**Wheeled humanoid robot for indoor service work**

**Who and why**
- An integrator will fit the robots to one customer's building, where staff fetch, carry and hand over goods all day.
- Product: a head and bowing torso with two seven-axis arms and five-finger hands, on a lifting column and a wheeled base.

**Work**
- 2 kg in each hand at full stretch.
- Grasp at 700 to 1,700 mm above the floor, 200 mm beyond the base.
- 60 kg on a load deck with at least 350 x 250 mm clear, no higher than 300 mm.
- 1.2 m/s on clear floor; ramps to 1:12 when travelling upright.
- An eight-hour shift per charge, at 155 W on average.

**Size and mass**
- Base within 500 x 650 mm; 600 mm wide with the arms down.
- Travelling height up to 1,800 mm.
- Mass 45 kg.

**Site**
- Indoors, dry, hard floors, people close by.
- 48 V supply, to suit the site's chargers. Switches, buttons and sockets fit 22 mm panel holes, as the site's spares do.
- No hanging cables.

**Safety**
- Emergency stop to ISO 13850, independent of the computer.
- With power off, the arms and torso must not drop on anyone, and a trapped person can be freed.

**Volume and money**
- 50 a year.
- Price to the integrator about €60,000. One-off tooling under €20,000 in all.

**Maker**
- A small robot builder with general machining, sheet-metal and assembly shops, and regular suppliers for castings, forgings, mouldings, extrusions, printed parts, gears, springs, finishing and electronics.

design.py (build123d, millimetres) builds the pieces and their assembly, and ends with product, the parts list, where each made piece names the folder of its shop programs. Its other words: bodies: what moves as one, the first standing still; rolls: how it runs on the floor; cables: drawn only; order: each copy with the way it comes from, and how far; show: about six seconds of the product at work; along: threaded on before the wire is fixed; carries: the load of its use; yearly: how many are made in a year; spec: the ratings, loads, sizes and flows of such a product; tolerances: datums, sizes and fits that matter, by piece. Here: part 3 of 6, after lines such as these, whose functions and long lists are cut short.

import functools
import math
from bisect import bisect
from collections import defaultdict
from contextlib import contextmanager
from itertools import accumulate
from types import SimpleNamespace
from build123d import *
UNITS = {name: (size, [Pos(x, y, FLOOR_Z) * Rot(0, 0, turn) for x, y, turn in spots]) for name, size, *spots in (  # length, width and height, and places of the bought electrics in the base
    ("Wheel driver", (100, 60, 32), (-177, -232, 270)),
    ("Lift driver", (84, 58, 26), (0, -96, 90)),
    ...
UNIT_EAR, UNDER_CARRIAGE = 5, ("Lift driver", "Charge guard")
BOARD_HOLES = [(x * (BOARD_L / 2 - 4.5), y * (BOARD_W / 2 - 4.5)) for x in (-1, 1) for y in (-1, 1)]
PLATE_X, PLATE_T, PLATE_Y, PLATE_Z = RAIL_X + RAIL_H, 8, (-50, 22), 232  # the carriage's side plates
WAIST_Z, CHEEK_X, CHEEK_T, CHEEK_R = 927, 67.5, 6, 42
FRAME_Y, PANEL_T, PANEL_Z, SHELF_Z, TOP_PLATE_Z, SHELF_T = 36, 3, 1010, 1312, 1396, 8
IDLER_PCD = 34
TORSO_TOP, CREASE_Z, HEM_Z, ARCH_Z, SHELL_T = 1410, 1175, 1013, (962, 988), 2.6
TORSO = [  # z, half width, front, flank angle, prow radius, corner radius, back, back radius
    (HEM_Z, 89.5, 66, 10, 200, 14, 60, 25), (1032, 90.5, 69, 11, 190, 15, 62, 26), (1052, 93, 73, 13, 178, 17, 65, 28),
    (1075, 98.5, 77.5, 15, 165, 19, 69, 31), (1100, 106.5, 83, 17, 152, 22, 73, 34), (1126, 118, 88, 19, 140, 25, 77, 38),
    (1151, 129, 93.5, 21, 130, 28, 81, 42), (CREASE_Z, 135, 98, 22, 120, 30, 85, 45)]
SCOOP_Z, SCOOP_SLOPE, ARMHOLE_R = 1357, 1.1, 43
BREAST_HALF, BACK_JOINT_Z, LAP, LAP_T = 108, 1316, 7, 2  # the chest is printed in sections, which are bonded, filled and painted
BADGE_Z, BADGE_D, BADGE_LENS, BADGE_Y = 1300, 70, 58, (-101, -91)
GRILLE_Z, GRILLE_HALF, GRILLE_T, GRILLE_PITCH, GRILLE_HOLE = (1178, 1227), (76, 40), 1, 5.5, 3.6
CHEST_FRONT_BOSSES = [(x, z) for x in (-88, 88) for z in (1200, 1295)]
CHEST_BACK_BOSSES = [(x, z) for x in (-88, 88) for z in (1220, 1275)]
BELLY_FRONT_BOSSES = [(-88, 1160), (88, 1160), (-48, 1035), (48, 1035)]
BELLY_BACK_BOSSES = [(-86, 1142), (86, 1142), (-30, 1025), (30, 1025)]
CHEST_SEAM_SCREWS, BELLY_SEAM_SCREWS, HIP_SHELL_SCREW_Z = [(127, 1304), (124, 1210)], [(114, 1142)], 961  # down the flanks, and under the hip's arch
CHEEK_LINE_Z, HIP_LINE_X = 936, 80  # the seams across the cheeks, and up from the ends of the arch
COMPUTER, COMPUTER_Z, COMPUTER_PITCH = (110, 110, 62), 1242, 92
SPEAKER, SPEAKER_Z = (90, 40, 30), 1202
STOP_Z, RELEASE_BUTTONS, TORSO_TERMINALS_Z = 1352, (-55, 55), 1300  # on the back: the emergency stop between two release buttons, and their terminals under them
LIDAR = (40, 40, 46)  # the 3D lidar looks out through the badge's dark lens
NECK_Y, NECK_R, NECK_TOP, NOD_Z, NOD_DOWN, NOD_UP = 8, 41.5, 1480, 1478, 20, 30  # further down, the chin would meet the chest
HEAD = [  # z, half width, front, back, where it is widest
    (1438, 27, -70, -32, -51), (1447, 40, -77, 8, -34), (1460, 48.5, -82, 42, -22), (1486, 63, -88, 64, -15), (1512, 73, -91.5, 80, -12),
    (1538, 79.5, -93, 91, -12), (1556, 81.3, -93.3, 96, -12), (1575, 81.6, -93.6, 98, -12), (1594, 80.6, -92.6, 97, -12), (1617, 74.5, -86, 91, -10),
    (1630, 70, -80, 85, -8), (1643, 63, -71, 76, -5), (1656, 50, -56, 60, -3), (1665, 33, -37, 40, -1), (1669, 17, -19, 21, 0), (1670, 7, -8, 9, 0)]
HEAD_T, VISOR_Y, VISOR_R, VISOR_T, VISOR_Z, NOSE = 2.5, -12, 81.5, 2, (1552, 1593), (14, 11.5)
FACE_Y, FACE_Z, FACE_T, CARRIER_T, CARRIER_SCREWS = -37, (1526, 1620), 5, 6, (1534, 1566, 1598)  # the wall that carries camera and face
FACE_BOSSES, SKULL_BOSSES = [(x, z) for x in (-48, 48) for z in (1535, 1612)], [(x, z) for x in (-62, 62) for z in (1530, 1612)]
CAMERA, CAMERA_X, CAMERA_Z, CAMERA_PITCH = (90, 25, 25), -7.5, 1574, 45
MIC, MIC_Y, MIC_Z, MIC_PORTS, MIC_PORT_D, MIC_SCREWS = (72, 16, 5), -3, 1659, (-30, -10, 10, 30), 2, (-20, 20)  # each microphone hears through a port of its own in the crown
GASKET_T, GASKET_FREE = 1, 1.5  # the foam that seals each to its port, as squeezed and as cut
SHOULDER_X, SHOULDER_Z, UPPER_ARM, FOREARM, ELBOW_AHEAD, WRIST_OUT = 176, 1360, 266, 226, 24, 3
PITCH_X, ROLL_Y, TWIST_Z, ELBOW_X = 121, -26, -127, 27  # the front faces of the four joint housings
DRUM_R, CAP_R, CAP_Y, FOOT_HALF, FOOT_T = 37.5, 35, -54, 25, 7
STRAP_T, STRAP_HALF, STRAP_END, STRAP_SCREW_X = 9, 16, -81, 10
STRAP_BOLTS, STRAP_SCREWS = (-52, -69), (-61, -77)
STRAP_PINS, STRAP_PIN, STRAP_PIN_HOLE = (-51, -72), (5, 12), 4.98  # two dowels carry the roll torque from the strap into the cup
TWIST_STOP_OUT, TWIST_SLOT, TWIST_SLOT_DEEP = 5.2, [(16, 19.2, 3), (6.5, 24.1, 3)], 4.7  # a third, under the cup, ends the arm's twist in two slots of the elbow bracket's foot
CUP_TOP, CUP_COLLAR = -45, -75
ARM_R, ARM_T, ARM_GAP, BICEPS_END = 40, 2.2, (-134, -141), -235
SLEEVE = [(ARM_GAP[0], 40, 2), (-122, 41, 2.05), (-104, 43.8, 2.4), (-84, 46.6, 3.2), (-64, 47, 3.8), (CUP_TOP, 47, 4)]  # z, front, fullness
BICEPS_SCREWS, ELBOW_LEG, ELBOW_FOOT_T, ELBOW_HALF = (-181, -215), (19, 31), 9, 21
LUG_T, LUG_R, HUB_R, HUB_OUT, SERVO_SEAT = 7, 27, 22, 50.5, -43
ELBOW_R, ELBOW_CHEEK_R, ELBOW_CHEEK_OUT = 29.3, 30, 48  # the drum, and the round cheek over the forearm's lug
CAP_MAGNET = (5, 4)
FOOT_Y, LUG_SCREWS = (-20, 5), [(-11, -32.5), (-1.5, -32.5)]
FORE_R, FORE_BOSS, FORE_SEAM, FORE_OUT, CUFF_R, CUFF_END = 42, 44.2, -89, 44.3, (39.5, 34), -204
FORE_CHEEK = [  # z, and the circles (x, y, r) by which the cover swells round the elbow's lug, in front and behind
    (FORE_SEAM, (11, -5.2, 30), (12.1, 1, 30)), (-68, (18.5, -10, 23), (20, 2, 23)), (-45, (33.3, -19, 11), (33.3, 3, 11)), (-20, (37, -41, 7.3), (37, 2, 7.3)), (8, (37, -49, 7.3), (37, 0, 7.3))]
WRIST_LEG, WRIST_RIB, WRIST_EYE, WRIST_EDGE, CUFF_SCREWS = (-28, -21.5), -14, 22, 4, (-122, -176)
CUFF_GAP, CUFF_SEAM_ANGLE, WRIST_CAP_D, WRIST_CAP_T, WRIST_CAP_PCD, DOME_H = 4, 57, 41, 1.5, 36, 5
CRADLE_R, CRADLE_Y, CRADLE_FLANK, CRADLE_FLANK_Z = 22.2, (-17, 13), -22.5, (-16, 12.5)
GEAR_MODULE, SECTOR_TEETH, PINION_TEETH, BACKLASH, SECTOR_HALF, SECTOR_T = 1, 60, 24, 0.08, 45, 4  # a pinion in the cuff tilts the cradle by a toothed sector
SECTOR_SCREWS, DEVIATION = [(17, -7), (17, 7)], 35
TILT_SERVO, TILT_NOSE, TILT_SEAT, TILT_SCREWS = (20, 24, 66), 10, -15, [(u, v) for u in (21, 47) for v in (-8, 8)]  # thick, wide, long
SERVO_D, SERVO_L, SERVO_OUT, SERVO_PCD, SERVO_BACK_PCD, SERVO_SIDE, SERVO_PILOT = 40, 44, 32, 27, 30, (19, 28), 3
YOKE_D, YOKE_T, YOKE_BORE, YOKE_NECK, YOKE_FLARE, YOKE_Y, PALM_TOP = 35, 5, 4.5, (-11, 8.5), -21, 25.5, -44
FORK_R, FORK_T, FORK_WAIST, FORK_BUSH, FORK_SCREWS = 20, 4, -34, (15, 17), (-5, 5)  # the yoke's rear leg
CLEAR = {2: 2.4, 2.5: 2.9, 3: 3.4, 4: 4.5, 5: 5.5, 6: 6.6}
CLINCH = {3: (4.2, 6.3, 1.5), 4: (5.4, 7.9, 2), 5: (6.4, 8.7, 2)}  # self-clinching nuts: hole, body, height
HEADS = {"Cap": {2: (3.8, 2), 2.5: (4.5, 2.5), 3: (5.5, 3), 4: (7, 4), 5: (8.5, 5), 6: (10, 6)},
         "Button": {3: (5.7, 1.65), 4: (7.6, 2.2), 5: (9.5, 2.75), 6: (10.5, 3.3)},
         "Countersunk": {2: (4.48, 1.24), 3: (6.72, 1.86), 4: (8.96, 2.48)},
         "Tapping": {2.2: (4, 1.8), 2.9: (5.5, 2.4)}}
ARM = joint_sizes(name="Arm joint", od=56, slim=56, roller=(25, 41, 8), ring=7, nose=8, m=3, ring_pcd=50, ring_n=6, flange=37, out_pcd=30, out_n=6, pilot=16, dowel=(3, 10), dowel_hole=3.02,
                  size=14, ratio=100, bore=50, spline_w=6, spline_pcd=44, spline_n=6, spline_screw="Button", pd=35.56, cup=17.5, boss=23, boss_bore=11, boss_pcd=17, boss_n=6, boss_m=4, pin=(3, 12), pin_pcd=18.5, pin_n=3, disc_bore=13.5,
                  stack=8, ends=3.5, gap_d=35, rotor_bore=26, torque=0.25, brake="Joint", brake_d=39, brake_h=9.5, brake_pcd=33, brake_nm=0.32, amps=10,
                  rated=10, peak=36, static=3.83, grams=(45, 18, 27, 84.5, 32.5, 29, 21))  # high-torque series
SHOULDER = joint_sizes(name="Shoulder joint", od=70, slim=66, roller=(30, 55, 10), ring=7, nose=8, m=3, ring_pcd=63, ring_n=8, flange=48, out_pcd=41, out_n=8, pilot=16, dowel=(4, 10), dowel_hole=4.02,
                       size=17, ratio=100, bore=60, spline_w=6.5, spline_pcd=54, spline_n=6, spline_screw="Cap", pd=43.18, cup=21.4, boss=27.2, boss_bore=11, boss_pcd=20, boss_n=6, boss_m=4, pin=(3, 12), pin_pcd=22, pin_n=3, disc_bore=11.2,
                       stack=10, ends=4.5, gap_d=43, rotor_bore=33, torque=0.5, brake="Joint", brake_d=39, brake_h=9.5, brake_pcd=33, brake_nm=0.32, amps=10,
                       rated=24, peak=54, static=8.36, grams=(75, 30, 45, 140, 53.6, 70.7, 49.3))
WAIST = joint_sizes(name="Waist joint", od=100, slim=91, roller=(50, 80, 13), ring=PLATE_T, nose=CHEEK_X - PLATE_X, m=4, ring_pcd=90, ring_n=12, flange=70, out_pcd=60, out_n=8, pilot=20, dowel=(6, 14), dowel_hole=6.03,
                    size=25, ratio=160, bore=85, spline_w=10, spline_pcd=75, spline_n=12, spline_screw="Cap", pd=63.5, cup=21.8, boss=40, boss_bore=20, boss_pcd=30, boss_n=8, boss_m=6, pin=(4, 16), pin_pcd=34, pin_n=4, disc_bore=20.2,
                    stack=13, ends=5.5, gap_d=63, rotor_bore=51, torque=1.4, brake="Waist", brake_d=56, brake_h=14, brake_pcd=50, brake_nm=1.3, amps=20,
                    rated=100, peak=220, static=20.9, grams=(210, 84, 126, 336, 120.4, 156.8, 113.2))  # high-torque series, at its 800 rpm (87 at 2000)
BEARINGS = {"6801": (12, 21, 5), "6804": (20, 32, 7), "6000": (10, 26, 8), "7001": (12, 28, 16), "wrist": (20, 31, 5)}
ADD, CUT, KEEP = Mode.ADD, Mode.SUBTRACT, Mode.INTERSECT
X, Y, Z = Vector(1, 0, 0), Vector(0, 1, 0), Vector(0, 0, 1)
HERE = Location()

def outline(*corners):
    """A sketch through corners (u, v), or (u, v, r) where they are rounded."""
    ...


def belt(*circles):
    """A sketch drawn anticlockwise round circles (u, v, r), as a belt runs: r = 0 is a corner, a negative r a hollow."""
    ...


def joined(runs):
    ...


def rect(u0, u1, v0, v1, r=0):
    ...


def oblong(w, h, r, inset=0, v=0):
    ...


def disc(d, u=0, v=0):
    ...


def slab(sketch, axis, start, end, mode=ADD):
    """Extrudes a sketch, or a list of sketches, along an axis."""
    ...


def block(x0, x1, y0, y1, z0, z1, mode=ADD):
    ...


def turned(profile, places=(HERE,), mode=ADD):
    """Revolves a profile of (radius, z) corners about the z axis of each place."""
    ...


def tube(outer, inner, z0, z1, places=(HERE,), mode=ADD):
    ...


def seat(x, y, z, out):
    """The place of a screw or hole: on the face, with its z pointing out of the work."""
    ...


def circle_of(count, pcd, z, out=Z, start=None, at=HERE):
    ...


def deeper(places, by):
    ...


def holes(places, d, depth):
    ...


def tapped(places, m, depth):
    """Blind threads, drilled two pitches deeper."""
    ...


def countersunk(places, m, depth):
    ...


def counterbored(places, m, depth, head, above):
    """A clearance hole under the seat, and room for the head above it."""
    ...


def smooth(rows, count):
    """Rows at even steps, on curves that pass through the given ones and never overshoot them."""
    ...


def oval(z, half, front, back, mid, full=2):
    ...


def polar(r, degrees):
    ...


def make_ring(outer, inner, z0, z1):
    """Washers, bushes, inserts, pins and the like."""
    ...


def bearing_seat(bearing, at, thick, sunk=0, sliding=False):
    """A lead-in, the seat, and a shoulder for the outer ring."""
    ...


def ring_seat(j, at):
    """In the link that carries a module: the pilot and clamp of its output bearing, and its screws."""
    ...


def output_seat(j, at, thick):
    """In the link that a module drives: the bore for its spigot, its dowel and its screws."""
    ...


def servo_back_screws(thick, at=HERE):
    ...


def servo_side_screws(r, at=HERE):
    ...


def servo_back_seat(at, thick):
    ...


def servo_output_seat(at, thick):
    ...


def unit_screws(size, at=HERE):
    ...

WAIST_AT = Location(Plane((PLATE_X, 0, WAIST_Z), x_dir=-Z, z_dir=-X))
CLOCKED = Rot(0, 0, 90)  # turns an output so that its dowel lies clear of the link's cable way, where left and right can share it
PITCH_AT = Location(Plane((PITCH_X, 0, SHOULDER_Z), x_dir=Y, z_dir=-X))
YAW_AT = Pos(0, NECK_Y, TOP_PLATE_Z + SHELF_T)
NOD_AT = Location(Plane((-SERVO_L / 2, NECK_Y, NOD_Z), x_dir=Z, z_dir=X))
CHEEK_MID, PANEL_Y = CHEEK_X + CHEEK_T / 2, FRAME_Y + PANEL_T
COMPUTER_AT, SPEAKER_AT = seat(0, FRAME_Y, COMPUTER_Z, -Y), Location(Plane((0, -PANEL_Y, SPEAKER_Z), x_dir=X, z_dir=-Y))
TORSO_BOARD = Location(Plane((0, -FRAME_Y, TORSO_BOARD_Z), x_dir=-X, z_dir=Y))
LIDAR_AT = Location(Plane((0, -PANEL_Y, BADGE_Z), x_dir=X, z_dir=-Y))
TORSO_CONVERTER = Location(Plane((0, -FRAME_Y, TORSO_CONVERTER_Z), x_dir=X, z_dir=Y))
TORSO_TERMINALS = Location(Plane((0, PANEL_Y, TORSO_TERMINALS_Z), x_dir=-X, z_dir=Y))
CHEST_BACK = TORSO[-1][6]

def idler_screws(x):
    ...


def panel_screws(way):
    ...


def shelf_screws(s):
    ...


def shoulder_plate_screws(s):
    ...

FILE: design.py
def hip_shell_screws(way):
    return [seat(s * CHEEK_MID, way * (CHEEK_R + 4), HIP_SHELL_SCREW_Z, Y * way) for s in (-1, 1)]


def seam_screws(spots):
    return [seat(s * x, -3, z, -Y) for s in (-1, 1) for x, z in spots]


def computer_screws():
    return circle_of(4, COMPUTER_PITCH * 2 ** 0.5, -PANEL_T, -Z, at=COMPUTER_AT)


def make_cheek_plate():
    """As it stands on the waist joint's output; turned round, it takes the idler pin."""
    with BuildPart() as plate:
        slab(outline((-FRAME_Y, WAIST_Z - FRAME_Y, FRAME_Y), (FRAME_Y, WAIST_Z - FRAME_Y, FRAME_Y), (FRAME_Y, SHELF_Z), (-FRAME_Y, SHELF_Z)), "x", CHEEK_X, CHEEK_X + CHEEK_T)
        slab([rect(-22, 22, z, z + 66, 12) for z in range(978, 1240, 82)], "x", CHEEK_X, CHEEK_X + CHEEK_T, CUT)
        output_seat(WAIST, WAIST_AT * CLOCKED, CHEEK_T)
        holes(idler_screws(CHEEK_X + CHEEK_T), 4, CHEEK_T)
        tapped([p for p in deeper(panel_screws(1) + panel_screws(-1), PANEL_T) + deeper(hip_shell_screws(1) + hip_shell_screws(-1), CHEEK_R + 4 - FRAME_Y) if p.position.X > 0] + deeper(shelf_screws(1), SHELF_T - 3.2), 3, 8.5)
    return plate.part


def make_idler_pin():
    """Along z, from the cheek plate's outer face."""
    end = -CHEEK_T - CHEEK_X + PLATE_X
    with BuildPart() as pin:
        turned([(6, end), (9.5, end), (9.99, end + 0.5), (9.99, 0), (22, 0), (22, 3.5), (21.5, 4), (6, 4)])
        holes(circle_of(4, IDLER_PCD, 4), CLEAR[4], 4)
    return pin.part


def make_torso_panel(way):
    """way: -1 the front panel, 1 the back."""
    w, ear, y0, y1 = CHEEK_X + CHEEK_T, 96, way * FRAME_Y, way * PANEL_Y
    ears = (1150, 1305) if way < 0 else (1133, 1284)
    half = [(w, PANEL_Z, 4), (w, ears[0] - 20, 10), (ear, ears[0], 5), (ear, ears[1], 5)] + ([(w, ears[1] + 6, 3), (w, SHELF_Z, 4)] if way > 0 else [])
    on = lambda spots: [seat(x, y1, z, Y * way) for x, z in spots]
    with BuildPart() as panel:
        slab(outline(*half, *[(-c[0], *c[1:]) for c in half[::-1]]), "y", y0, y1)
        holes(panel_screws(way), CLEAR[3], PANEL_T)
        if way < 0:
            slab([rect(-52, 52, 1232, 1274, 14), rect(-42, 42, 1108, 1176, 12)], "y", y0, y1, CUT)
            holes(on(CHEST_FRONT_BOSSES + BELLY_FRONT_BOSSES), CLEAR[4], PANEL_T)
            holes(deeper(unit_screws(SPEAKER, SPEAKER_AT) + unit_screws(LIDAR, LIDAR_AT) + unit_screws(UNITS["Converter"][0], TORSO_CONVERTER), 2), 3, PANEL_T)
            holes([TORSO_BOARD * Pos(*p) for p in BOARD_HOLES], 3, PANEL_T)
        else:
            slab([rect(-36, 36, 1206, 1278, 14), rect(-52, 52, 1048, 1084, 12), rect(-56, 56, 1096, 1180, 8)], "y", y0, y1, CUT)  # plugs and fuses are reached through the largest
            holes(on(BELLY_FRONT_BOSSES[2:]), 9, PANEL_T)  # for the driver
            holes(on(CHEST_BACK_BOSSES + BELLY_BACK_BOSSES), CLINCH[4][0], PANEL_T)
            holes(computer_screws(), CLEAR[3], PANEL_T)
            holes(deeper(unit_screws(UNITS["Stop terminals"][0], TORSO_TERMINALS), 2), 3, PANEL_T)
    return panel.part


def cross_plate(z, windows):
    slab(rect(-PITCH_X, PITCH_X, -FRAME_Y, FRAME_Y), "z", z, z + SHELF_T)
    slab([rect(s * x0, s * x1, -22, 22, 10) for s in (-1, 1) for x0, x1 in windows], "z", z, z + SHELF_T, CUT)
    tapped([p for s in (-1, 1) for p in deeper(shoulder_plate_screws(s), SHOULDER.ring) if z < p.position.Z < z + SHELF_T], 4, 10.5)


def make_chest_shelf():
    with BuildPart() as shelf:
        cross_plate(SHELF_Z, [(6, 60), (81, 104)])
        counterbored(shelf_screws(1) + shelf_screws(-1), 3, SHELF_T, 6.5, 4)
    return shelf.part


def make_neck_plate():
    with BuildPart() as plate:
        cross_plate(TOP_PLATE_Z, [(27, 104)])
        servo_back_seat(YAW_AT, SHELF_T)
    return plate.part


def make_shoulder_plate():
    with BuildPart() as plate:
        slab(rect(-FRAME_Y, FRAME_Y, SHELF_Z - 2, TOP_PLATE_Z + SHELF_T + 1.5, 5), "x", PITCH_X, PITCH_X + SHOULDER.ring)
        ring_seat(SHOULDER, PITCH_AT)
        countersunk(shoulder_plate_screws(1), 4, SHOULDER.ring)
    return plate.part


def make_computer():
    l, w, h = COMPUTER
    with BuildPart() as computer:
        slab(oblong(l, w, 6), "z", 0, h)
        tube(76, 28, h - 10, h, mode=CUT)  # its fan
        slab([rect(x, x + 3, -w, w) for x in range(-46, 46, 6)], "z", 26, h - 12, CUT)
        holes(circle_of(4, COMPUTER_PITCH * 2 ** 0.5, 0, -Z), 3, 8)
    return computer.part


def make_speaker():
    l, w, h = SPEAKER
    with BuildPart() as speaker:
        slab(oblong(l + 4 * UNIT_EAR, 14, 3), "z", 0, 2)
        slab(oblong(l, w, 5), "z", 0, h)
        turned([(0, h - 4), (6, h - 5), (16, h), (0, h)], [Pos(x, 0) for x in (-20, 20)], CUT)
        holes(unit_screws(SPEAKER), CLEAR[3], 2)
    return speaker.part


def torso_corners(row, inset=0):
    """A level section: a rounded prow, two flat flanks, flat sides and a flat back."""
    _, half, front, flank, prow, corner, back, back_r = row
    half, prow, a = half - inset, prow - inset, math.radians(flank)
    tip = inset - front - prow * (1 / math.cos(a) - 1)
    side = tip + half * math.tan(a)
    return [(-half, side, corner - inset), (0, tip, prow), (half, side, corner - inset), (half, back - inset, back_r - inset), (-half, back - inset, back_r - inset)]


def torso_section(row, inset=0):
    return outline(*torso_corners(row, inset))


def neck_flare(inset, at):
    top, r = TORSO_TOP - inset, NECK_R - inset
    turned([(0, top - 25), (r + 26, top - 25), (r + 26, top - 3, 14), (r, top + 19, 40), (r, NECK_TOP + inset), (0, NECK_TOP + inset)], [at])


@functools.cache
def chest_body(inset):
    top, foot, front = TORSO_TOP - inset, SCOOP_Z - inset * math.hypot(1, SCOOP_SLOPE), -TORSO[-1][2]
    with BuildPart() as chest:
        slab(torso_section(TORSO[-1], inset), "z", CREASE_Z + 0.2 - inset, top)
        fillet(chest.edges().group_by(Axis.Z)[-1], 7 - inset)
        slab(outline((front - 10, foot - 10 * SCOOP_SLOPE), (front + 60, foot + 60 * SCOOP_SLOPE), (front - 10, foot + 60 * SCOOP_SLOPE)), "x", -150, 150, CUT)
        neck_flare(inset, Pos(0, NECK_Y))
    return chest.part


@functools.cache
def belly_body(inset):
    return Solid.make_loft([Pos(0, 0, row[0]) * torso_section(row, inset).outer_wire() for row in TORSO])


def hip_skin(inset):
    r, hem = CHEEK_R - inset, TORSO[0]
    with BuildPart() as hip:
        slab(torso_section(hem, inset), "z", WAIST_Z - CHEEK_R - 1, HEM_Z)
        top = ARCH_Z[0] + inset
        slab(rect(-r - 40, r + 40, WAIST_Z - 60, top) - belt((0, WAIST_Z, r), (r + 6, top, 0), (-r - 6, top, 0)), "x", -100, 100, CUT)
        for s in (-1, 1):
            slab(outline((s * (hem[1] - inset + 1), WAIST_Z - r + 24), (s * 100, WAIST_Z - 60), (s * (hem[1] - inset - 14), WAIST_Z - r - 1), (s * (hem[1] - inset - 3), WAIST_Z - r + 3, 16)), "y", -60, 60, CUT)
    return hip.part


def shell_half(way):
    block(-200, 200, way * 0.15, -way * 200, 0, 2000, CUT)


def shell_bosses(body, spots, way):
    """Front shells take inserts, screwed from inside; back shells are screwed from outside, down deep wells."""
    places = [seat(x, way * PANEL_Y, z, Y * way) for x, z in spots]
    with BuildPart() as bosses:
        tube(11 if way < 0 else 13, 0, 0, 70, places)
        add(body, mode=KEEP)
    add(bosses.part)
    if way < 0:
        tube(5, 0, 0, 7, places, CUT)
        tube(4.4, 0, 0, 10, places, CUT)
    else:
        counterbored(deeper(places, -3), 4, 3, 8.4, 80)


def seam_bosses(body, spots, way):
    """Screws from the front, down wells in the flanks, draw the two halves together."""
    with BuildPart() as bosses:
        slab([belt((s * x, z, 4.5), (s * (x + 20), z, 2)) for s in (-1, 1) for x, z in spots], "y", way * 0.15, 13 if way > 0 else -70)
        add(body, mode=KEEP)
    add(bosses.part)
    if way < 0:
        counterbored(seam_screws(spots), 3, 3, 6.2, 80)
    else:
        holes(seam_screws(spots), 2.2, 15)


def grille_outline(grow):
    (z0, z1), (w0, w1) = GRILLE_Z, GRILLE_HALF
    w0, w1 = w0 + 1.95 * grow, w1 + 0.5 * grow
    return outline((-w0, z0 - grow, 1.5), (w0, z0 - grow, 1.5), (w1, z1 + grow, 1.5), (-w1, z1 + grow, 1.5))


def chest_layer(outer, inner, sketch):
    """What lies between two depths under the chest's front, within a sketch."""
    with BuildPart() as layer:
        slab(torso_section(TORSO[-1], outer) - torso_section(TORSO[-1], inner), "z", CREASE_Z, TORSO_TOP)
        slab(sketch, "y", -120, 0, KEEP)
    return layer.part


@functools.cache
def chest_half(way):
    """way: -1 the front, 1 the back."""
    with BuildPart() as shell:
        add(chest_body(0))
        add(chest_body(SHELL_T), mode=CUT)
        shell_half(way)
        slab(disc(2 * ARMHOLE_R, 0, SHOULDER_Z), "x", PITCH_X - 1, 150, CUT)
        slab(disc(2 * ARMHOLE_R, 0, SHOULDER_Z), "x", -150, 1 - PITCH_X, CUT)
        shell_bosses(chest_body(SHELL_T / 2), CHEST_FRONT_BOSSES if way < 0 else CHEST_BACK_BOSSES, way)
        seam_bosses(chest_body(SHELL_T / 2), CHEST_SEAM_SCREWS, way)
        if way < 0:
            slab(disc(BADGE_D + 5, 0, BADGE_Z), "y", BADGE_Y[1] - 0.5, BADGE_Y[1] + 2.5)
            add(chest_layer(SHELL_T / 2, 7.5, disc(BADGE_D + 4, 0, BADGE_Z)))
            slab(disc(BADGE_D + 0.4, 0, BADGE_Z), "y", -120, BADGE_Y[1], CUT)
            slab(disc(BADGE_LENS - 8, 0, BADGE_Z), "y", -120, -60, CUT)
            add(chest_layer(-1, GRILLE_T, grille_outline(0.5)), mode=CUT)
            slab(grille_outline(-3), "y", -120, -60, CUT)
        else:
            slab([rect(s * 6, s * 62, z, z + 4, 1.9) for s in (-1, 1) for z in range(1205, 1290, 10)] + [disc(22.3, x, STOP_Z) for x in (0, *RELEASE_BUTTONS)],
                 "y", CHEST_BACK - 10, CHEST_BACK + 1, CUT)  # vents and buttons
    return shell.part


BREAST_ON_BED = Rot(0, 0, 45)  # it stands from corner to corner of the powder bed


def breast_region(mode):
    crease = (TORSO_TOP - SCOOP_Z) / SCOOP_SLOPE - TORSO[-1][2]
    slab(outline((-120, CREASE_Z), (0, CREASE_Z), (0, SCOOP_Z), (crease, SCOOP_Z), (crease, NECK_TOP), (-120, NECK_TOP)), "x", -BREAST_HALF, BREAST_HALF, mode)


def make_breast_plate():
    with BuildPart() as section:
        add(chest_half(-1))
        breast_region(KEEP)
    with BuildPart() as plate:
        add(BREAST_ON_BED * section.part)
    return plate.part


def make_chest_side():
    x0, x1, roof = BREAST_HALF - LAP, BREAST_HALF + LAP, TORSO_TOP - SHELL_T
    with BuildPart() as side:
        add(chest_half(-1))
        block(BREAST_HALF, 150, -120, 0, CREASE_Z, NECK_TOP, KEEP)
        add(chest_layer(SHELL_T, SHELL_T + LAP_T, rect(x0, x1, CREASE_Z + 3, SCOOP_Z + 25)))
        block(x0, x1, -44, -2, roof - LAP_T, roof)
    return side.part


def make_neck_shell(way):
    """Half of the neck, with the top of the chest."""
    with BuildPart() as shell:
        add(chest_half(way))
        if way < 0:
            breast_region(CUT)
            block(-BREAST_HALF, BREAST_HALF, -120, 0, SCOOP_Z, NECK_TOP, KEEP)
        else:
            block(-150, 150, 0, 120, CREASE_Z, BACK_JOINT_Z, CUT)
    return shell.part


def make_chest_back_shell():
    wall, flat = CHEST_BACK - SHELL_T, TORSO[-1][1] - TORSO[-1][7] - 2
    with BuildPart() as shell:
        add(chest_half(1))
        block(-150, 150, 0, 120, CREASE_Z, BACK_JOINT_Z, KEEP)
        block(-flat, flat, wall - LAP_T, wall, BACK_JOINT_Z - LAP, BACK_JOINT_Z + LAP)
    return shell.part


def make_belly_shell(way):
    with BuildPart() as shell:
        add(belly_body(0))
        add(belly_body(SHELL_T + 0.2), mode=CUT)
        shell_half(way)
        shell_bosses(belly_body(SHELL_T / 2), BELLY_FRONT_BOSSES if way < 0 else BELLY_BACK_BOSSES, way)
        seam_bosses(belly_body(SHELL_T / 2), BELLY_SEAM_SCREWS, way)
    return shell.part


def make_hip_shell(way):
    x, (z0, z1) = CHEEK_X - 0.2, ARCH_Z
    with BuildPart() as shell:
        add(hip_skin(0))
        add(hip_skin(SHELL_T + 0.2), mode=CUT)
        slab(torso_section(TORSO[0], SHELL_T + 0.2) - torso_section(TORSO[0], SHELL_T + 0.2 + LAP_T), "z", HEM_Z - LAP, HEM_Z + 4)
        slab([rect(s * x, s * (x + 8), HIP_SHELL_SCREW_Z - 4.5, HIP_SHELL_SCREW_Z + 4.5) for s in (-1, 1)], "y", way * FRAME_Y, way * (CHEEK_R + 4.5))
        counterbored(hip_shell_screws(way), 3, 12, 7, 20)
        with BuildPart(mode=CUT):  # the seams
            block(-x - 9, x + 9, -60, 60, CHEEK_LINE_Z - 0.5, CHEEK_LINE_Z + 0.5)
            slab([rect(s * HIP_LINE_X - 0.5, s * HIP_LINE_X + 0.5, z0 + 1.5, HEM_Z - 1) for s in (-1, 1)], "y", -100, 100)
            add(hip_skin(0.6), mode=CUT)
        shell_half(way)
        block(-x, x, -100, 100, WAIST_Z - 60, z0 + 4, CUT)
        slab(joined([[Vector(82, z0 - 1), Vector(0, z1), Vector(-82, z0 - 1)]]), "y", way * (CHEEK_R + 6), way * 100, CUT)
    return shell.part


def make_badge_bezel():
    h = BADGE_Y[1] - BADGE_Y[0]
    with BuildPart() as bezel:
        turned([(BADGE_LENS / 2 - 4, 0), (BADGE_D / 2, 0), (BADGE_D / 2, h, 2.5), (BADGE_LENS / 2 + 0.2, h, 1), (BADGE_LENS / 2 + 0.2, h - 4), (BADGE_LENS / 2 - 4, h - 4)])
    return bezel.part


def make_badge_lens():
    return make_ring(BADGE_LENS, 0, 0, 3)

def grille_holes():
    """Staggered rows, as (distance along the skin from the middle, z)."""
    (z0, z1), (w0, w1) = GRILLE_Z, GRILLE_HALF
    rows = [z0 + 5.5 + k * GRILLE_PITCH * 0.866 for k in range(9)]
    return [(u, z) for k, z in enumerate(rows) for n in range(-14, 15) if abs(u := (n + k % 2 / 2) * GRILLE_PITCH) < w0 + (w1 - w0) * (z - z0) / (z1 - z0) - 4.5]


def make_grille():
    _, _, front, flank, prow, *_ = TORSO[-1]
    places = []
    for u, z in grille_holes():
        turn = max(-flank, min(flank, math.degrees(u / prow)))
        places.append(Pos(0, prow - front, z) * Rot(0, 0, turn) * seat(u - prow * math.radians(turn), -prow - 0.5, 0, -Y))
    with BuildPart() as grille:
        add(chest_layer(0, GRILLE_T, grille_outline(0)))
        holes(places, GRILLE_HOLE, GRILLE_T + 1)
    return grille.part


# ---------------------------------------------------------------- neck and head
def make_neck_bracket():
    x1, z0 = -SERVO_L / 2, YAW_AT.position.Z + SERVO_L
    with BuildPart() as bracket:
        slab(belt((0, NECK_Y, YOKE_D / 2), (x1, NECK_Y + YOKE_D / 2, 0), (x1, NECK_Y - YOKE_D / 2, 0)), "z", z0, z0 + YOKE_T)
        slab(belt((NECK_Y - YOKE_D / 2, z0, 0), (NECK_Y + YOKE_D / 2, z0, 0), (NECK_Y + YOKE_D / 2, z0 + YOKE_T + 3, 0), (NECK_Y, NOD_Z, SERVO_D / 2), (NECK_Y - YOKE_D / 2, z0 + YOKE_T + 3, 0)), "x", x1 - YOKE_T, x1)
        servo_output_seat(YAW_AT, YOKE_T)
        servo_back_seat(NOD_AT, YOKE_T)
    return bracket.part


def face_seats(spots):
    return [seat(x, FACE_Y + FACE_T, z, Y) for x, z in spots]


CAMERA_SCREWS = [(CAMERA_X + s * CAMERA_PITCH / 2, CAMERA_Z) for s in (-1, 1)]
MIC_AT = Pos(0, MIC_Y, MIC_Z)


def mic_screws(at=HERE):
    return [at * seat(x, 0, -GASKET_T - 2, -Z) for x in MIC_SCREWS]


def carrier_screws():
    return [seat(SERVO_L / 2 + CARRIER_T / 2, FACE_Y, z, -Y) for z in CARRIER_SCREWS]


def make_head_carrier():
    x0, y1, top = SERVO_L / 2, FACE_Y + FACE_T, CARRIER_SCREWS[-1] + 7
    with BuildPart() as carrier:
        slab(belt((NECK_Y, NOD_Z, 18), (y1 + 11, top - 4, 4), (y1, top, 0), (y1, FACE_Z[0], 0)), "x", x0, x0 + CARRIER_T)
        servo_output_seat(NOD_AT, CARRIER_T)
        tapped(deeper(carrier_screws(), FACE_T), 3, 8.5)
    return carrier.part


def make_face_wall():
    with BuildPart() as wall:
        slab(rect(-55, 55, *FACE_Z, 8) - [rect(-36, 16, 1590, 1611, 6.5), rect(-36, 16, 1535, 1563, 6.5)], "y", FACE_Y, FACE_Y + FACE_T)
        holes(face_seats(FACE_BOSSES), CLEAR[4], FACE_T)
        holes(face_seats(CAMERA_SCREWS), CLEAR[3], FACE_T)
        countersunk(carrier_screws(), 3, FACE_T)
    return wall.part


def make_camera():
    l, h, deep = CAMERA
    with BuildPart() as camera:
        slab(oblong(l, h, 10), "y", -deep, 0)
        slab([disc(d, x, 0) for d, x in ((9, -32), (9, -18), (7, 2), (9, 32))], "y", -deep, 1 - deep, CUT)
        holes([seat(x - CAMERA_X, 0, 0, Y) for x, _ in CAMERA_SCREWS], 3, 7)
    return camera.part


def make_microphones():
    """It hangs under z = 0, by the thickness of its gasket."""
    l, w, h = MIC
    with BuildPart() as array:
        slab(oblong(l, w, 4), "z", -GASKET_T - h, -GASKET_T)
        holes([Pos(x, 0, -GASKET_T) for x in MIC_PORTS], 1, 1)
        counterbored(mic_screws(), 2, 2, 4.6, h)
    return array.part


def make_microphone_gasket():
    """As cut: the crown squeezes it down to z = 0."""
    with BuildPart() as gasket:
        slab(oblong(*MIC[:2], 4) - [disc(MIC_PORT_D + 1, x, 0) for x in MIC_PORTS] - [disc(6, x, 0) for x in MIC_SCREWS], "z", -GASKET_T, GASKET_FREE - GASKET_T)
    return gasket.part


@functools.cache
def head_body(inset):
    low, high = HEAD[0][0], HEAD[-1][0]
    mid, kx, ky, kz = (low + high) / 2, 1 - inset / 76, 1 - inset / 90, 1 - 2 * inset / (high - low)
    return Solid.make_loft([oval(mid + (z - mid) * kz, half * kx, front * ky, back * ky, wide * ky - 0.6 * inset) for z, half, front, back, wide in smooth(HEAD, 30)])


def visor_layer(outer, inner, grow):
    (z0, z1), (nose_w, nose_h) = VISOR_Z, NOSE
    mid = (z0 + z1) / 2
    with BuildPart() as layer:
        tube(2 * outer, 2 * inner, z0 - 10, z1 + 10, [Pos(0, VISOR_Y)])
        slab(belt((-110, z0 - grow, 0), (-58, z0 + 60, 60 + grow), (-30, mid, 15 + grow), (-58, z1 - 60, 60 + grow), (-110, z1 + grow, 0)), "x", -100, 100, KEEP)
        if grow < 1:
            slab(outline((-nose_w - 9, z0 - 12 - grow), (nose_w + 9, z0 - 12 - grow), (0, z0 + nose_h + 3 - 1.6 * grow, 4.5)), "y", -110, 0, CUT)
    return layer.part


def make_visor():
    return visor_layer(VISOR_R, VISOR_R - VISOR_T, 0)


def skull_screws():
    return [seat(x, NECK_Y + 4, z, Y) for x, z in SKULL_BOSSES]


def make_head_shell(way):
    pivot, r = Pos(0, NECK_Y, NOD_Z), NECK_R + 2.5
    with BuildPart() as opening:  # all that the neck sweeps as the head nods
        tube(2 * r, 0, -80, 0, [pivot * Rot(a, 0, 0) for a in (-NOD_DOWN, NOD_UP)])
        slab(outline((NECK_Y, NOD_Z), *[(NECK_Y + 80 * math.sin(a), NOD_Z - 80 * math.cos(a)) for a in (math.radians(-NOD_DOWN), math.radians(NOD_UP))]), "x", -r, r)
    with BuildPart() as under_chin:
        neck_flare(-1, pivot * Rot(-NOD_DOWN, 0, 0) * Pos(0, 0, -NOD_Z))
    with BuildPart() as bosses:
        tube(11, 0, -18, 0, deeper(skull_screws(), 4)) if way < 0 else tube(13, 0, -4, 70, skull_screws())
        slab([rect(x, 1.4 * x, z - 1.5, z + 1.5) for x, z in SKULL_BOSSES], "y", NECK_Y, NECK_Y + way * 16)
        if way < 0:
            tube(11, 0, -70, 0, deeper(face_seats(FACE_BOSSES), FACE_T))
            slab(oblong(MIC[0] + 1, MIC[1] + 1, 4, v=MIC_Y), "z", MIC_Z, HEAD[-1][0])
            tube(5.5, 0, -GASKET_T, 0, [MIC_AT * Pos(x, 0) for x in MIC_SCREWS])  # they set the gasket's squeeze
        add(head_body(HEAD_T / 2), mode=KEEP)
    with BuildPart() as shell:
        add(head_body(0))
        add(head_body(HEAD_T), mode=CUT)
        add(opening.part, mode=CUT)
        add(bosses.part)
        block(-100, 100, NECK_Y, -way * 200, NOD_Z - 100, NOD_Z + 300, CUT)
        if way < 0:
            add(under_chin.part, mode=CUT)
            add(visor_layer(VISOR_R + 5, VISOR_R - 8, 0.4), mode=CUT)
            add(visor_layer(VISOR_R - VISOR_T, VISOR_R - 6, 2.5) - visor_layer(VISOR_R, VISOR_R - 8, -3))
            inserts = deeper(face_seats(FACE_BOSSES), FACE_T) + deeper(skull_screws(), 4)
            holes(inserts, 5, 7)
            holes(inserts, 4.4, 10)
            holes([MIC_AT * seat(x, 0, 0, -Z) for x in MIC_PORTS], MIC_PORT_D, 20)
            holes(deeper(mic_screws(MIC_AT), 2), 1.7, 8)
        else:
            counterbored(skull_screws(), 4, 4, 8.4, 90)
    return shell.part


# ---------------------------------------------------------------- arms: the left one, hanging straight, x outward
# About the shoulder's centre
PITCH_HERE = Pos(-SHOULDER_X, 0, -SHOULDER_Z) * PITCH_AT
ROLL_AT = Location(Plane((0, ROLL_Y, 0), x_dir=-Z, z_dir=Y))
TWIST_AT = Pos(0, 0, TWIST_Z) * Rot(0, 0, 180)
ELBOW_AT = Location(Plane((ELBOW_X, -ELBOW_AHEAD, -UPPER_ARM), x_dir=-Y, z_dir=-X)) * Rot(0, 0, 60)
FOOT_X = PITCH_X + SHOULDER.nose - SHOULDER_X
STRAP_Y = ROLL_Y - SHOULDER.nose
# About the elbow's axis, on the forearm's centre line
ELBOW_HERE = Location(Plane((ELBOW_X, -ELBOW_AHEAD, 0), x_dir=-Y, z_dir=-X))
LUG_X = ELBOW_X + ARM.nose
HUB_AT = Location(Plane((LUG_X + LUG_T, -ELBOW_AHEAD, 0), x_dir=Y, z_dir=X))
FOREARM_AT = Location(Plane((0, 0, SERVO_SEAT), x_dir=-Y, z_dir=-Z))
WRIST_TOP = SERVO_SEAT - SERVO_L
WRIST_CAP_AT = Location(Plane((WRIST_LEG[1], 0, -FOREARM), x_dir=Z, z_dir=X))
GEAR_SPAN = GEAR_MODULE * (SECTOR_TEETH + PINION_TEETH) / 2
TILT_AT = Location(Plane((TILT_SEAT, 0, GEAR_SPAN - FOREARM), x_dir=Z, z_dir=X))
# About the wrist's centre
BEND_AT = Location(Plane((0, SERVO_L / 2, 0), x_dir=X, z_dir=-Y))
PLUG_AT = Rot(0, 30, 0) * Pos(0, 0, CRADLE_R)  # the window for the wrist servo's plug
FORK_AT = Location(Plane((0, YOKE_Y, 0), x_dir=-X, z_dir=Y))
SECTOR_AT = Location(Plane((CRADLE_FLANK + SECTOR_T, 0, 0), x_dir=Z, z_dir=-X))
DOME_AT = seat(WRIST_LEG[1] - BEARINGS["wrist"][2] - WRIST_OUT, 0, 0, -X)


def drum_screws():
    return [seat(FOOT_X + FOOT_T / 2 + 0.5, -12, s * (FOOT_HALF + 5), Z * s) for s in (-1, 1)]


def strap_seats(rows, y):
    return [seat(s * STRAP_SCREW_X, y, z, -Y) for s in (-1, 1) for z in rows]


def strap_pins(y):
    return [seat(0, y, z, -Y) for z in STRAP_PINS]


def twist_stops(z):
    """Between the cup's ring screws. One cup serves both arms, so it has two holes; the pin goes into the one nearer the body."""
    return circle_of(1, ARM.ring_pcd, z, -Z, 150) + circle_of(1, ARM.ring_pcd, z, -Z, 30)


def shoulder_cap_screws():
    return [seat(s * CAP_R, STRAP_Y - STRAP_T / 2 - 0.5, 0, X * s) for s in (-1, 1)]


def biceps_screws(s):
    return [seat(s * ARM_R, 0, z, X * s) for z in BICEPS_SCREWS]


def cuff_screws():
    return [seat(-cuff_radius(z) + 0.6, 0, z, -X) for z in CUFF_SCREWS]


def wrist_cap_screws(at=WRIST_CAP_AT):
    return circle_of(4, WRIST_CAP_PCD, WRIST_CAP_T, at=at)


def tilt_screws(depth, at=TILT_AT):
    return [at * seat(u, v, -depth, -Z) for u, v in TILT_SCREWS]


def sector_screws(at=SECTOR_AT):
    return [at * Pos(u, v, SECTOR_T) for u, v in SECTOR_SCREWS]


def cuff_radius(z):
    return CUFF_R[0] + (CUFF_R[1] - CUFF_R[0]) * (z - FORE_SEAM) / (CUFF_END - FORE_SEAM)


def make_shoulder_bracket():
    x1, r = FOOT_X + FOOT_T, SHOULDER.od / 2
    with BuildPart() as bracket:
        slab(belt((0, 0, FOOT_HALF), (ROLL_Y, FOOT_HALF, 0), (ROLL_Y, -FOOT_HALF, 0)), "x", FOOT_X, x1)
        slab(belt((FOOT_X, -FOOT_HALF, 0), (x1 + 3, -FOOT_HALF, 0), (0, 0, r), (x1 + 3, FOOT_HALF, 0), (FOOT_X, FOOT_HALF, 0)), "y", ROLL_Y - SHOULDER.ring, ROLL_Y)
        output_seat(SHOULDER, PITCH_HERE * CLOCKED, FOOT_T)
        ring_seat(SHOULDER, ROLL_AT)
        slab(rect(0, FOOT_HALF + 1, -3.5, 3.5), "x", FOOT_X, x1, CUT)  # cable way
        tapped(deeper(drum_screws(), 5), 3, 6)
    return bracket.part


def make_shoulder_drum():
    back, r, x = ROLL_Y + SHOULDER.z_cap + 4, DRUM_R, -DRUM_R
    with BuildPart() as drum:
        turned([(0, ROLL_Y + 0.2), (r, ROLL_Y + 0.2), (r, back, 6), (0, back)], [seat(0, 0, 0, Y)])
        slab(outline((x + 0.5, -FOOT_HALF - 5), (-10, -FOOT_HALF - 5), (-10, FOOT_HALF + 5), (x + 0.5, FOOT_HALF + 5)), "y", ROLL_Y + 0.2, FOOT_HALF + 2)
        slab(belt((0, 0, FOOT_HALF + 5), (ROLL_Y + 0.2, FOOT_HALF + 5, 0), (ROLL_Y + 0.2, -FOOT_HALF - 5, 0)), "x", FOOT_X + 0.5, x + 1)
        slab(rect(0, back - 4, -6, 6, 3), "x", x - 2.8, x + 6)
        turned([(0, ROLL_Y), (r - 2.2, ROLL_Y), (r - 2.2, back - 2.2, 4), (0, back - 2.2)], [seat(0, 0, 0, Y)], CUT)
        slab(belt((0, 0, FOOT_HALF + 0.1), (ROLL_Y, FOOT_HALF + 0.1, 0), (ROLL_Y, -FOOT_HALF - 0.1, 0)), "x", FOOT_X, -20, CUT)
        slab(rect(0, back - 6, -4, 4, 1.5), "x", x - 1.3, -20, CUT)  # cable way
        countersunk(drum_screws(), 3, 6)
    return drum.part


def make_shoulder_strap():
    r = CAP_R - 2.7
    with BuildPart() as strap:
        slab(belt((0, 0, r), (-STRAP_HALF - 12, CUP_TOP - 2, -12), (3 - STRAP_HALF, STRAP_END + 3, 3), (STRAP_HALF - 3, STRAP_END + 3, 3), (STRAP_HALF + 12, CUP_TOP - 2, -12)), "y", STRAP_Y - STRAP_T, STRAP_Y)
        output_seat(SHOULDER, ROLL_AT * CLOCKED, STRAP_T)
        slab(belt((0, -13, 3.5), (0, -42, 3.5)), "y", STRAP_Y - STRAP_T, STRAP_Y, CUT)  # cable way
        countersunk(strap_seats(STRAP_BOLTS, STRAP_Y - STRAP_T), 4, STRAP_T)
        holes(strap_seats(STRAP_SCREWS, STRAP_Y - STRAP_T), 3, STRAP_T)
        holes(strap_pins(STRAP_Y - STRAP_T), STRAP_PIN_HOLE, STRAP_T)
        tapped(deeper(shoulder_cap_screws(), CAP_R - r), 3, 6.5)
    return strap.part


def make_shoulder_cap():
    y0, y1 = STRAP_Y - 0.3, -SLEEVE[-1][1]
    with BuildPart() as cap:
        turned([(0, -y0), (CAP_R, -y0), (CAP_R, -CAP_Y, 4.5), (0, -CAP_Y)], [seat(0, 0, 0, -Y)])
        slab(outline((-33, -10), (-30, CUP_TOP + 0.4), (30, CUP_TOP + 0.4), (33, -10)), "y", y1, y0)
        turned([(0, -STRAP_Y), (CAP_R - 2.6, -STRAP_Y), (CAP_R - 2.6, -CAP_Y - 2, 2.5), (0, -CAP_Y - 2)], [seat(0, 0, 0, -Y)], CUT)
        slab(outline((-30, -10), (-27.5, CUP_TOP), (27.5, CUP_TOP), (30, -10)), "y", y1 + 1.8, STRAP_Y, CUT)
        countersunk(shoulder_cap_screws(), 3, 4)
    return cap.part


def make_upper_arm_cup():
    r, low = ARM.od / 2 + 2, TWIST_Z - ARM.ring
    with BuildPart() as cup:
        turned([(0, low), (r + 2, low), (r + 2.5, low + 0.5), (r + 2.5, CUP_COLLAR - 5), (r + 7.5, CUP_COLLAR), (r + 7.5, CUP_TOP - 0.5), (r + 7, CUP_TOP), (r + 0.5, CUP_TOP), (r, CUP_TOP - 0.5), (r, TWIST_Z), (0, TWIST_Z)])
        block(-30, 30, STRAP_Y - 10, STRAP_Y, low, CUP_TOP, CUT)
        ring_seat(ARM, TWIST_AT)
        holes(strap_seats(STRAP_BOLTS, STRAP_Y), 4, 8)
        holes(strap_pins(STRAP_Y), STRAP_PIN_HOLE, 8)
        holes(twist_stops(low), STRAP_PIN_HOLE, ARM.ring)
    return cup.part


def sleeve_body(inset):
    return Solid.make_loft([oval(z, ARM_R - inset, inset - front, ARM_R - inset, 0.1 * inset, full) for z, front, full in smooth(SLEEVE, 12)])


def make_upper_arm_sleeve():
    seats = strap_seats(STRAP_SCREWS, STRAP_Y - STRAP_T - 2.5)
    with BuildPart() as sleeve:
        add(sleeve_body(0))
        add(sleeve_body(ARM_T), mode=CUT)
        tube(8.5, 0, -2.5, 0, seats)
        counterbored(seats, 3, 3, 6.3, 3)
    return sleeve.part


def make_elbow_bracket():
    (x0, x1), top, h, r = ELBOW_LEG, TWIST_Z - ARM.nose, ELBOW_HALF, ELBOW_R
    leg = belt((-h, top, 0), (-h - 6.5, BICEPS_END + 5, -6.5), (-ELBOW_AHEAD, -UPPER_ARM, r), (h - 30, BICEPS_END, 30), (h, top, 0))
    with BuildPart() as bracket:
        slab(leg, "x", x0, ELBOW_X + ARM.ring)
        block(x1, 50, -60, 60, BICEPS_END - 0.5, top, CUT)
        slab(belt((-ELBOW_AHEAD, -UPPER_ARM, r + 1), (-ELBOW_AHEAD - 40, -UPPER_ARM - 40, r + 1), (20, -UPPER_ARM - 40, r + 1)), "x", x0, ELBOW_X, CUT)
        slab(belt((0, 0, h), (x0, -h, 0), (x0, h, 0)), "z", top - ELBOW_FOOT_T, top)
        output_seat(ARM, TWIST_AT, ELBOW_FOOT_T)
        ring_seat(ARM, ELBOW_AT)
        slab([belt(*[(u, s * v, w) for u, v, w in TWIST_SLOT]) for s in (-1, 1)], "z", top - TWIST_SLOT_DEEP, top, CUT)
        slab([rect(-13, 13, -174, -152, 6.5), rect(-13, 13, -208, -188, 6.5)], "x", x0, x1, CUT)
        holes([seat(x1, 0, z, X) for z in BICEPS_SCREWS], 3, x1 - x0)
    return bracket.part


BICEPS_STAND = 50  # the standoffs that carry the inner cover


def make_biceps_cover(s):
    """s: 1 the outer half, -1 the inner."""
    r, top = ARM_R - 0.5, ARM_GAP[1]
    reach = ELBOW_LEG[1] if s > 0 else ELBOW_LEG[0] - BICEPS_STAND
    with BuildPart() as cover:
        turned([(r, BICEPS_END, 1), (r, top, 2.5), (23, top), (23, top - 2), (r - 1.9, top - 2), (r - 1.9, BICEPS_END)])
        slab(rect(0, ELBOW_LEG[1] + 0.5, -ELBOW_HALF - 0.5, ELBOW_HALF + 0.5), "z", top - 3, top, CUT)
        block(ELBOW_LEG[0], ELBOW_LEG[1] + 0.5, -26, 26, BICEPS_END, BICEPS_END + 4, CUT)
        slab([disc(7.5, 0, z) for z in BICEPS_SCREWS], "x", reach, s * ARM_R)
        holes(biceps_screws(s), CLEAR[3], 10)
        block(s * 0.35, -s * 50, -50, 50, BICEPS_END - 1, top + 1, CUT)
    return cover.part


def forearm_leg(grow):
    front, back, sole = FOOT_Y[0] - grow, FOOT_Y[1] + grow, SERVO_SEAT - grow
    return belt((-ELBOW_AHEAD, 0, LUG_R + grow), (front, sole, 0), (back, sole, 0), (back, SERVO_SEAT + LUG_T, 0))


def make_forearm_bracket():
    x1, (y0, y1) = LUG_X + LUG_T, FOOT_Y
    with BuildPart() as bracket:
        slab(forearm_leg(0), "x", LUG_X, x1)
        slab(belt((0, 0, SERVO_D / 2), (LUG_X, y0, 0), (LUG_X, y1, 0), (LUG_X - 3, y1, 0)), "z", SERVO_SEAT, SERVO_SEAT + LUG_T)
        output_seat(ARM, ELBOW_HERE, LUG_T)
        servo_back_seat(FOREARM_AT, LUG_T)
        slab(belt((-ELBOW_AHEAD, -14, 2.6), (-19, -31, 2.6)), "x", LUG_X, x1, CUT)  # cable way
        holes([seat(x1, y, z, X) for y, z in LUG_SCREWS], 3, LUG_T)
    return bracket.part


def cap_magnets():
    return circle_of(2, ARM.out_pcd, HEADS["Cap"][ARM.m][1], at=HUB_AT)


def over_covers():
    """What lies above the forearm covers' upper edge (x, z), which rises to a point on the elbow's cheek."""
    return outline((-50, -52), (5, -39, 60), (LUG_X - 1, -31, 14), (LUG_X + LUG_T, -9), (FORE_OUT + 1.5, 3), (FORE_OUT + 1.5, 10), (-50, 10))


def cover_notch(grow=0):
    """What the outer forearm cover leaves free round the elbow's axis."""
    return belt((-ELBOW_AHEAD, 0, HUB_R + 0.5 + grow), (30, -22 - grow, 0), (30, 40, 0), (-60, 40, 0), (-60, 10.3 - grow, 0))


def make_elbow_cheek():
    """It wraps the lug, and covers its screws and the cable. The lug centres it, and two magnets hold it to the screws' heads."""
    r, (d, long), rim, side, high = ELBOW_CHEEK_R, CAP_MAGNET, 0.4 - LUG_T - 1, ELBOW_CHEEK_OUT - LUG_X - LUG_T, HUB_OUT - LUG_X - LUG_T
    with BuildPart(mode=Mode.PRIVATE) as cover_room:
        block(ELBOW_X, FORE_OUT + 0.8, -60, 20, -40, 5)
        slab(Pos(-0.3, 0.2) * over_covers(), "y", -60, 20, CUT)
        slab(forearm_leg(0.3), "x", ELBOW_X, FORE_OUT + 0.8)
        slab(cover_notch(-0.3), "x", ELBOW_X, HUB_OUT, CUT)
    with BuildPart() as cheek:
        turned([(LUG_R + 0.25, rim), (r, rim, 1.2), (r, side, 5), (HUB_R - 1, side), (HUB_R - 2.5, high, 1.2), (HUB_R - 5.5, high), (HUB_R - 6, high - 0.5), (0, high - 0.5),
                (0, high - 1.6), (HUB_R - 7, high - 1.6), (HUB_R - 3.8, high - 3), (HUB_R - 3.8, 0), (LUG_R + 0.25, 0)], [HUB_AT])
        tube(d + 2.6, 0, 0.5, long, cap_magnets())
        tube(d + 0.1, 0, 0, long, cap_magnets(), CUT)
        block(LUG_X + LUG_T, HUB_OUT - 3, -ELBOW_AHEAD - 2.5, -ELBOW_AHEAD + 2.5, 1.2 - HUB_R, 0, CUT)  # cable way
        slab([forearm_leg(0.3), rect(-60, 20, -40, -21), rect(-ELBOW_AHEAD, 20, -40, -5)], "x", ELBOW_X, LUG_X + LUG_T, CUT)
        add(cover_room.part, mode=CUT)
    return cheek.part


@functools.cache
def forearm_body(inset):
    rows = [(z - inset * (z == FORE_SEAM), (*front[:2], front[2] - inset), (*back[:2], back[2] - inset)) for z, front, back in FORE_CHEEK]
    return Solid.make_loft([Pos(0, 0, z) * belt((0, 0, FORE_R - inset), front, back).outer_wire() for z, front, back in rows])


def make_forearm_cover(s):
    """s: 1 the outer half, which rises round the elbow's lug; -1 the inner."""
    seats = [seat(FORE_OUT + 0.2, y, z, X) for y, z in LUG_SCREWS]
    with BuildPart() as cover:
        add(forearm_body(0))
        add(forearm_body(1.8), mode=CUT)
        slab(over_covers(), "y", -70, 60, CUT)
        block(s * 0.15, -s * 60, -70, 60, FORE_SEAM - 1, 40, CUT)
        if s > 0:
            slab(cover_notch(), "x", LUG_X - 1, 60, CUT)
            slab(forearm_leg(0.3), "x", 20, LUG_X + LUG_T, CUT)
            tube(7.5, 0, LUG_X + LUG_T - FORE_OUT - 0.2, 0, seats)
            countersunk(seats, 3, 3)
            tube(6.8, 0, 0, 3, seats, CUT)
        else:
            tube(7.5, 0, SERVO_D / 2 - FORE_BOSS, 0, servo_side_screws(FORE_BOSS, FOREARM_AT))
            holes(servo_side_screws(FORE_BOSS, FOREARM_AT), CLEAR[3], FORE_R)
    return cover.part


def tilt_servo_outline(grow=0):
    (_, wide, long), w = TILT_SERVO, TILT_SERVO[1] / 2 + grow
    return outline((-TILT_NOSE, -w, TILT_NOSE), (long - TILT_NOSE + grow, -w, 4.5), (long - TILT_NOSE + grow, w, 4.5), (-TILT_NOSE, w, TILT_NOSE))


def make_wrist_arm():
    (x0, x1), z0, gears = WRIST_LEG, WRIST_TOP - YOKE_T, GEAR_SPAN + GEAR_MODULE * (PINION_TEETH / 2 + 3)
    with BuildPart() as arm:
        slab(belt((18, WRIST_TOP, 0), (-18, WRIST_TOP, 0), (-26, CUFF_END - 3, -8), (0, -FOREARM, WRIST_EYE), (26, CUFF_END - 3, -8)), "x", x0, WRIST_RIB)
        fillet([edge for edge in arm.faces().sort_by(Axis.X)[0].edges() if edge.center().Z < WRIST_TOP - 1], WRIST_EDGE)
        slab(belt((0, 0, 18), (WRIST_RIB, 18, 0), (WRIST_RIB, -18, 0)), "z", z0, WRIST_TOP)
        block(x1, WRIST_RIB, -25, 25, -FOREARM - 25, gears - FOREARM, CUT)
        block(WRIST_RIB - 4, WRIST_RIB, -20, 20, z0 - 8.5, z0, CUT)
        servo_output_seat(FOREARM_AT, YOKE_T)
        extrude(TILT_AT * tilt_servo_outline(0.03), amount=2, dir=X, mode=CUT)
        holes(tilt_screws(TILT_SEAT - x0), CLEAR[3], TILT_SEAT - x0)
        bearing_seat("wrist", WRIST_CAP_AT, x1 - x0)
        tapped(deeper(wrist_cap_screws(), WRIST_CAP_T), 2, 4.2)
        holes([seat(x0, 0, z, -X) for z in CUFF_SCREWS], 3, WRIST_RIB - x0)
    return arm.part


def make_wrist_cap():
    """It holds the wrist bearing's outer ring against the shoulder in the eye."""
    with BuildPart() as cap:
        tube(WRIST_CAP_D, BEARINGS["wrist"][1] - 4, 0, WRIST_CAP_T)
        countersunk(wrist_cap_screws(HERE), 2, WRIST_CAP_T)
    return cap.part


def make_wrist_dome():
    """It clamps the wrist bearing's inner ring, and closes the eye."""
    (bore, big, wide), flush = BEARINGS["wrist"], WRIST_LEG[1] - WRIST_LEG[0] - BEARINGS["wrist"][2]
    with BuildPart() as dome:
        turned([(0, 0), (bore / 2 + 2, 0), (bore / 2 + 2.4, 0.4), (big / 2 - 1.6, 0.4), (big / 2 - 1.6, flush), (10, flush), (8.5, DOME_H - 1.2), (6, DOME_H), (0, DOME_H)])
        countersunk([Pos(0, 0, DOME_H)], 4, DOME_H)
    return dome.part


def make_forearm_cuff():
    z0, z1, r = FORE_SEAM - CUFF_GAP, CUFF_END, cuff_radius(FORE_SEAM - CUFF_GAP)
    with BuildPart() as cuff:
        turned([(r, z0), (CUFF_R[1], z1, 0.8), (CUFF_R[1] - 1.7, z1), (r - 1.7, z0)])
        seam = Plane.XZ * outline((r - 0.5, z0), (CUFF_R[1] - 0.5, z1), (r + 1, z1), (r + 1, z0))
        for s in (-1, 1):
            extrude(Rot(0, 0, 180 + s * CUFF_SEAM_ANGLE) * seam, amount=0.4, both=True, mode=CUT)
        for at in cuff_screws():
            tube(9, 0, at.position.X - WRIST_LEG[0], -0.2, [at])
        countersunk(cuff_screws(), 3, 12)
        tube(6.8, 0, 0, 2, cuff_screws(), CUT)
    return cuff.part


def make_wrist_cradle():
    """The cup of the wrist's servo. Its flat flank carries the trunnion, and over that a ledge for the sector."""
    r, back, (y0, y1), (z0, z1), (bore, _, wide) = SERVO_D / 2 + 0.05, SERVO_L / 2, CRADLE_Y, CRADLE_FLANK_Z, BEARINGS["wrist"]
    ledge, top = CRADLE_FLANK + SECTOR_T, SECTOR_SCREWS[0][0] + 3.5
    hollow = (-math.sqrt((CRADLE_R + 4.55) ** 2 - (z0 - 4.5) ** 2), z0 - 4.5, -4.5)
    with BuildPart() as cradle:
        slab(disc(2 * CRADLE_R), "y", y0, back + 3)
        slab(belt((0, 0, CRADLE_R), (ledge, top, 0), (ledge, z1, 0), (CRADLE_FLANK, z1, 0), (CRADLE_FLANK, z0, 0), hollow), "y", y0, y1)
        tube(bore + 3.5, 0, DOME_AT.position.X - CRADLE_FLANK, -wide, [DOME_AT])
        tube(bore, 0, -wide, -0.1, [DOME_AT])
        slab(disc(2 * r), "y", y0, back, CUT)
        holes([DOME_AT], 4, 12)
        holes([PLUG_AT], 8, 4)
        holes(deeper(sector_screws(), SECTOR_T), 3, 12)
        tube(FORK_BUSH[0], 0, back + 3 - YOKE_Y, FORK_T, [FORK_AT])
        slab(disc(12), "y", back, YOKE_Y + FORK_T, CUT)
        countersunk(servo_back_screws(3, BEND_AT), 3, 3)
    return cradle.part


def sector_blank(r):
    """Its foot stands on the cradle's ledge, which sets the teeth's distance from the axis."""
    foot = CRADLE_FLANK_Z[1]
    return joined([[Vector(foot, -11)], [polar(r - 2.5 * GEAR_MODULE, -SECTOR_HALF)], [polar(r, a) for a in (-SECTOR_HALF, 0, SECTOR_HALF)], [polar(r - 2.5 * GEAR_MODULE, SECTOR_HALF)], [Vector(foot, 11)]])
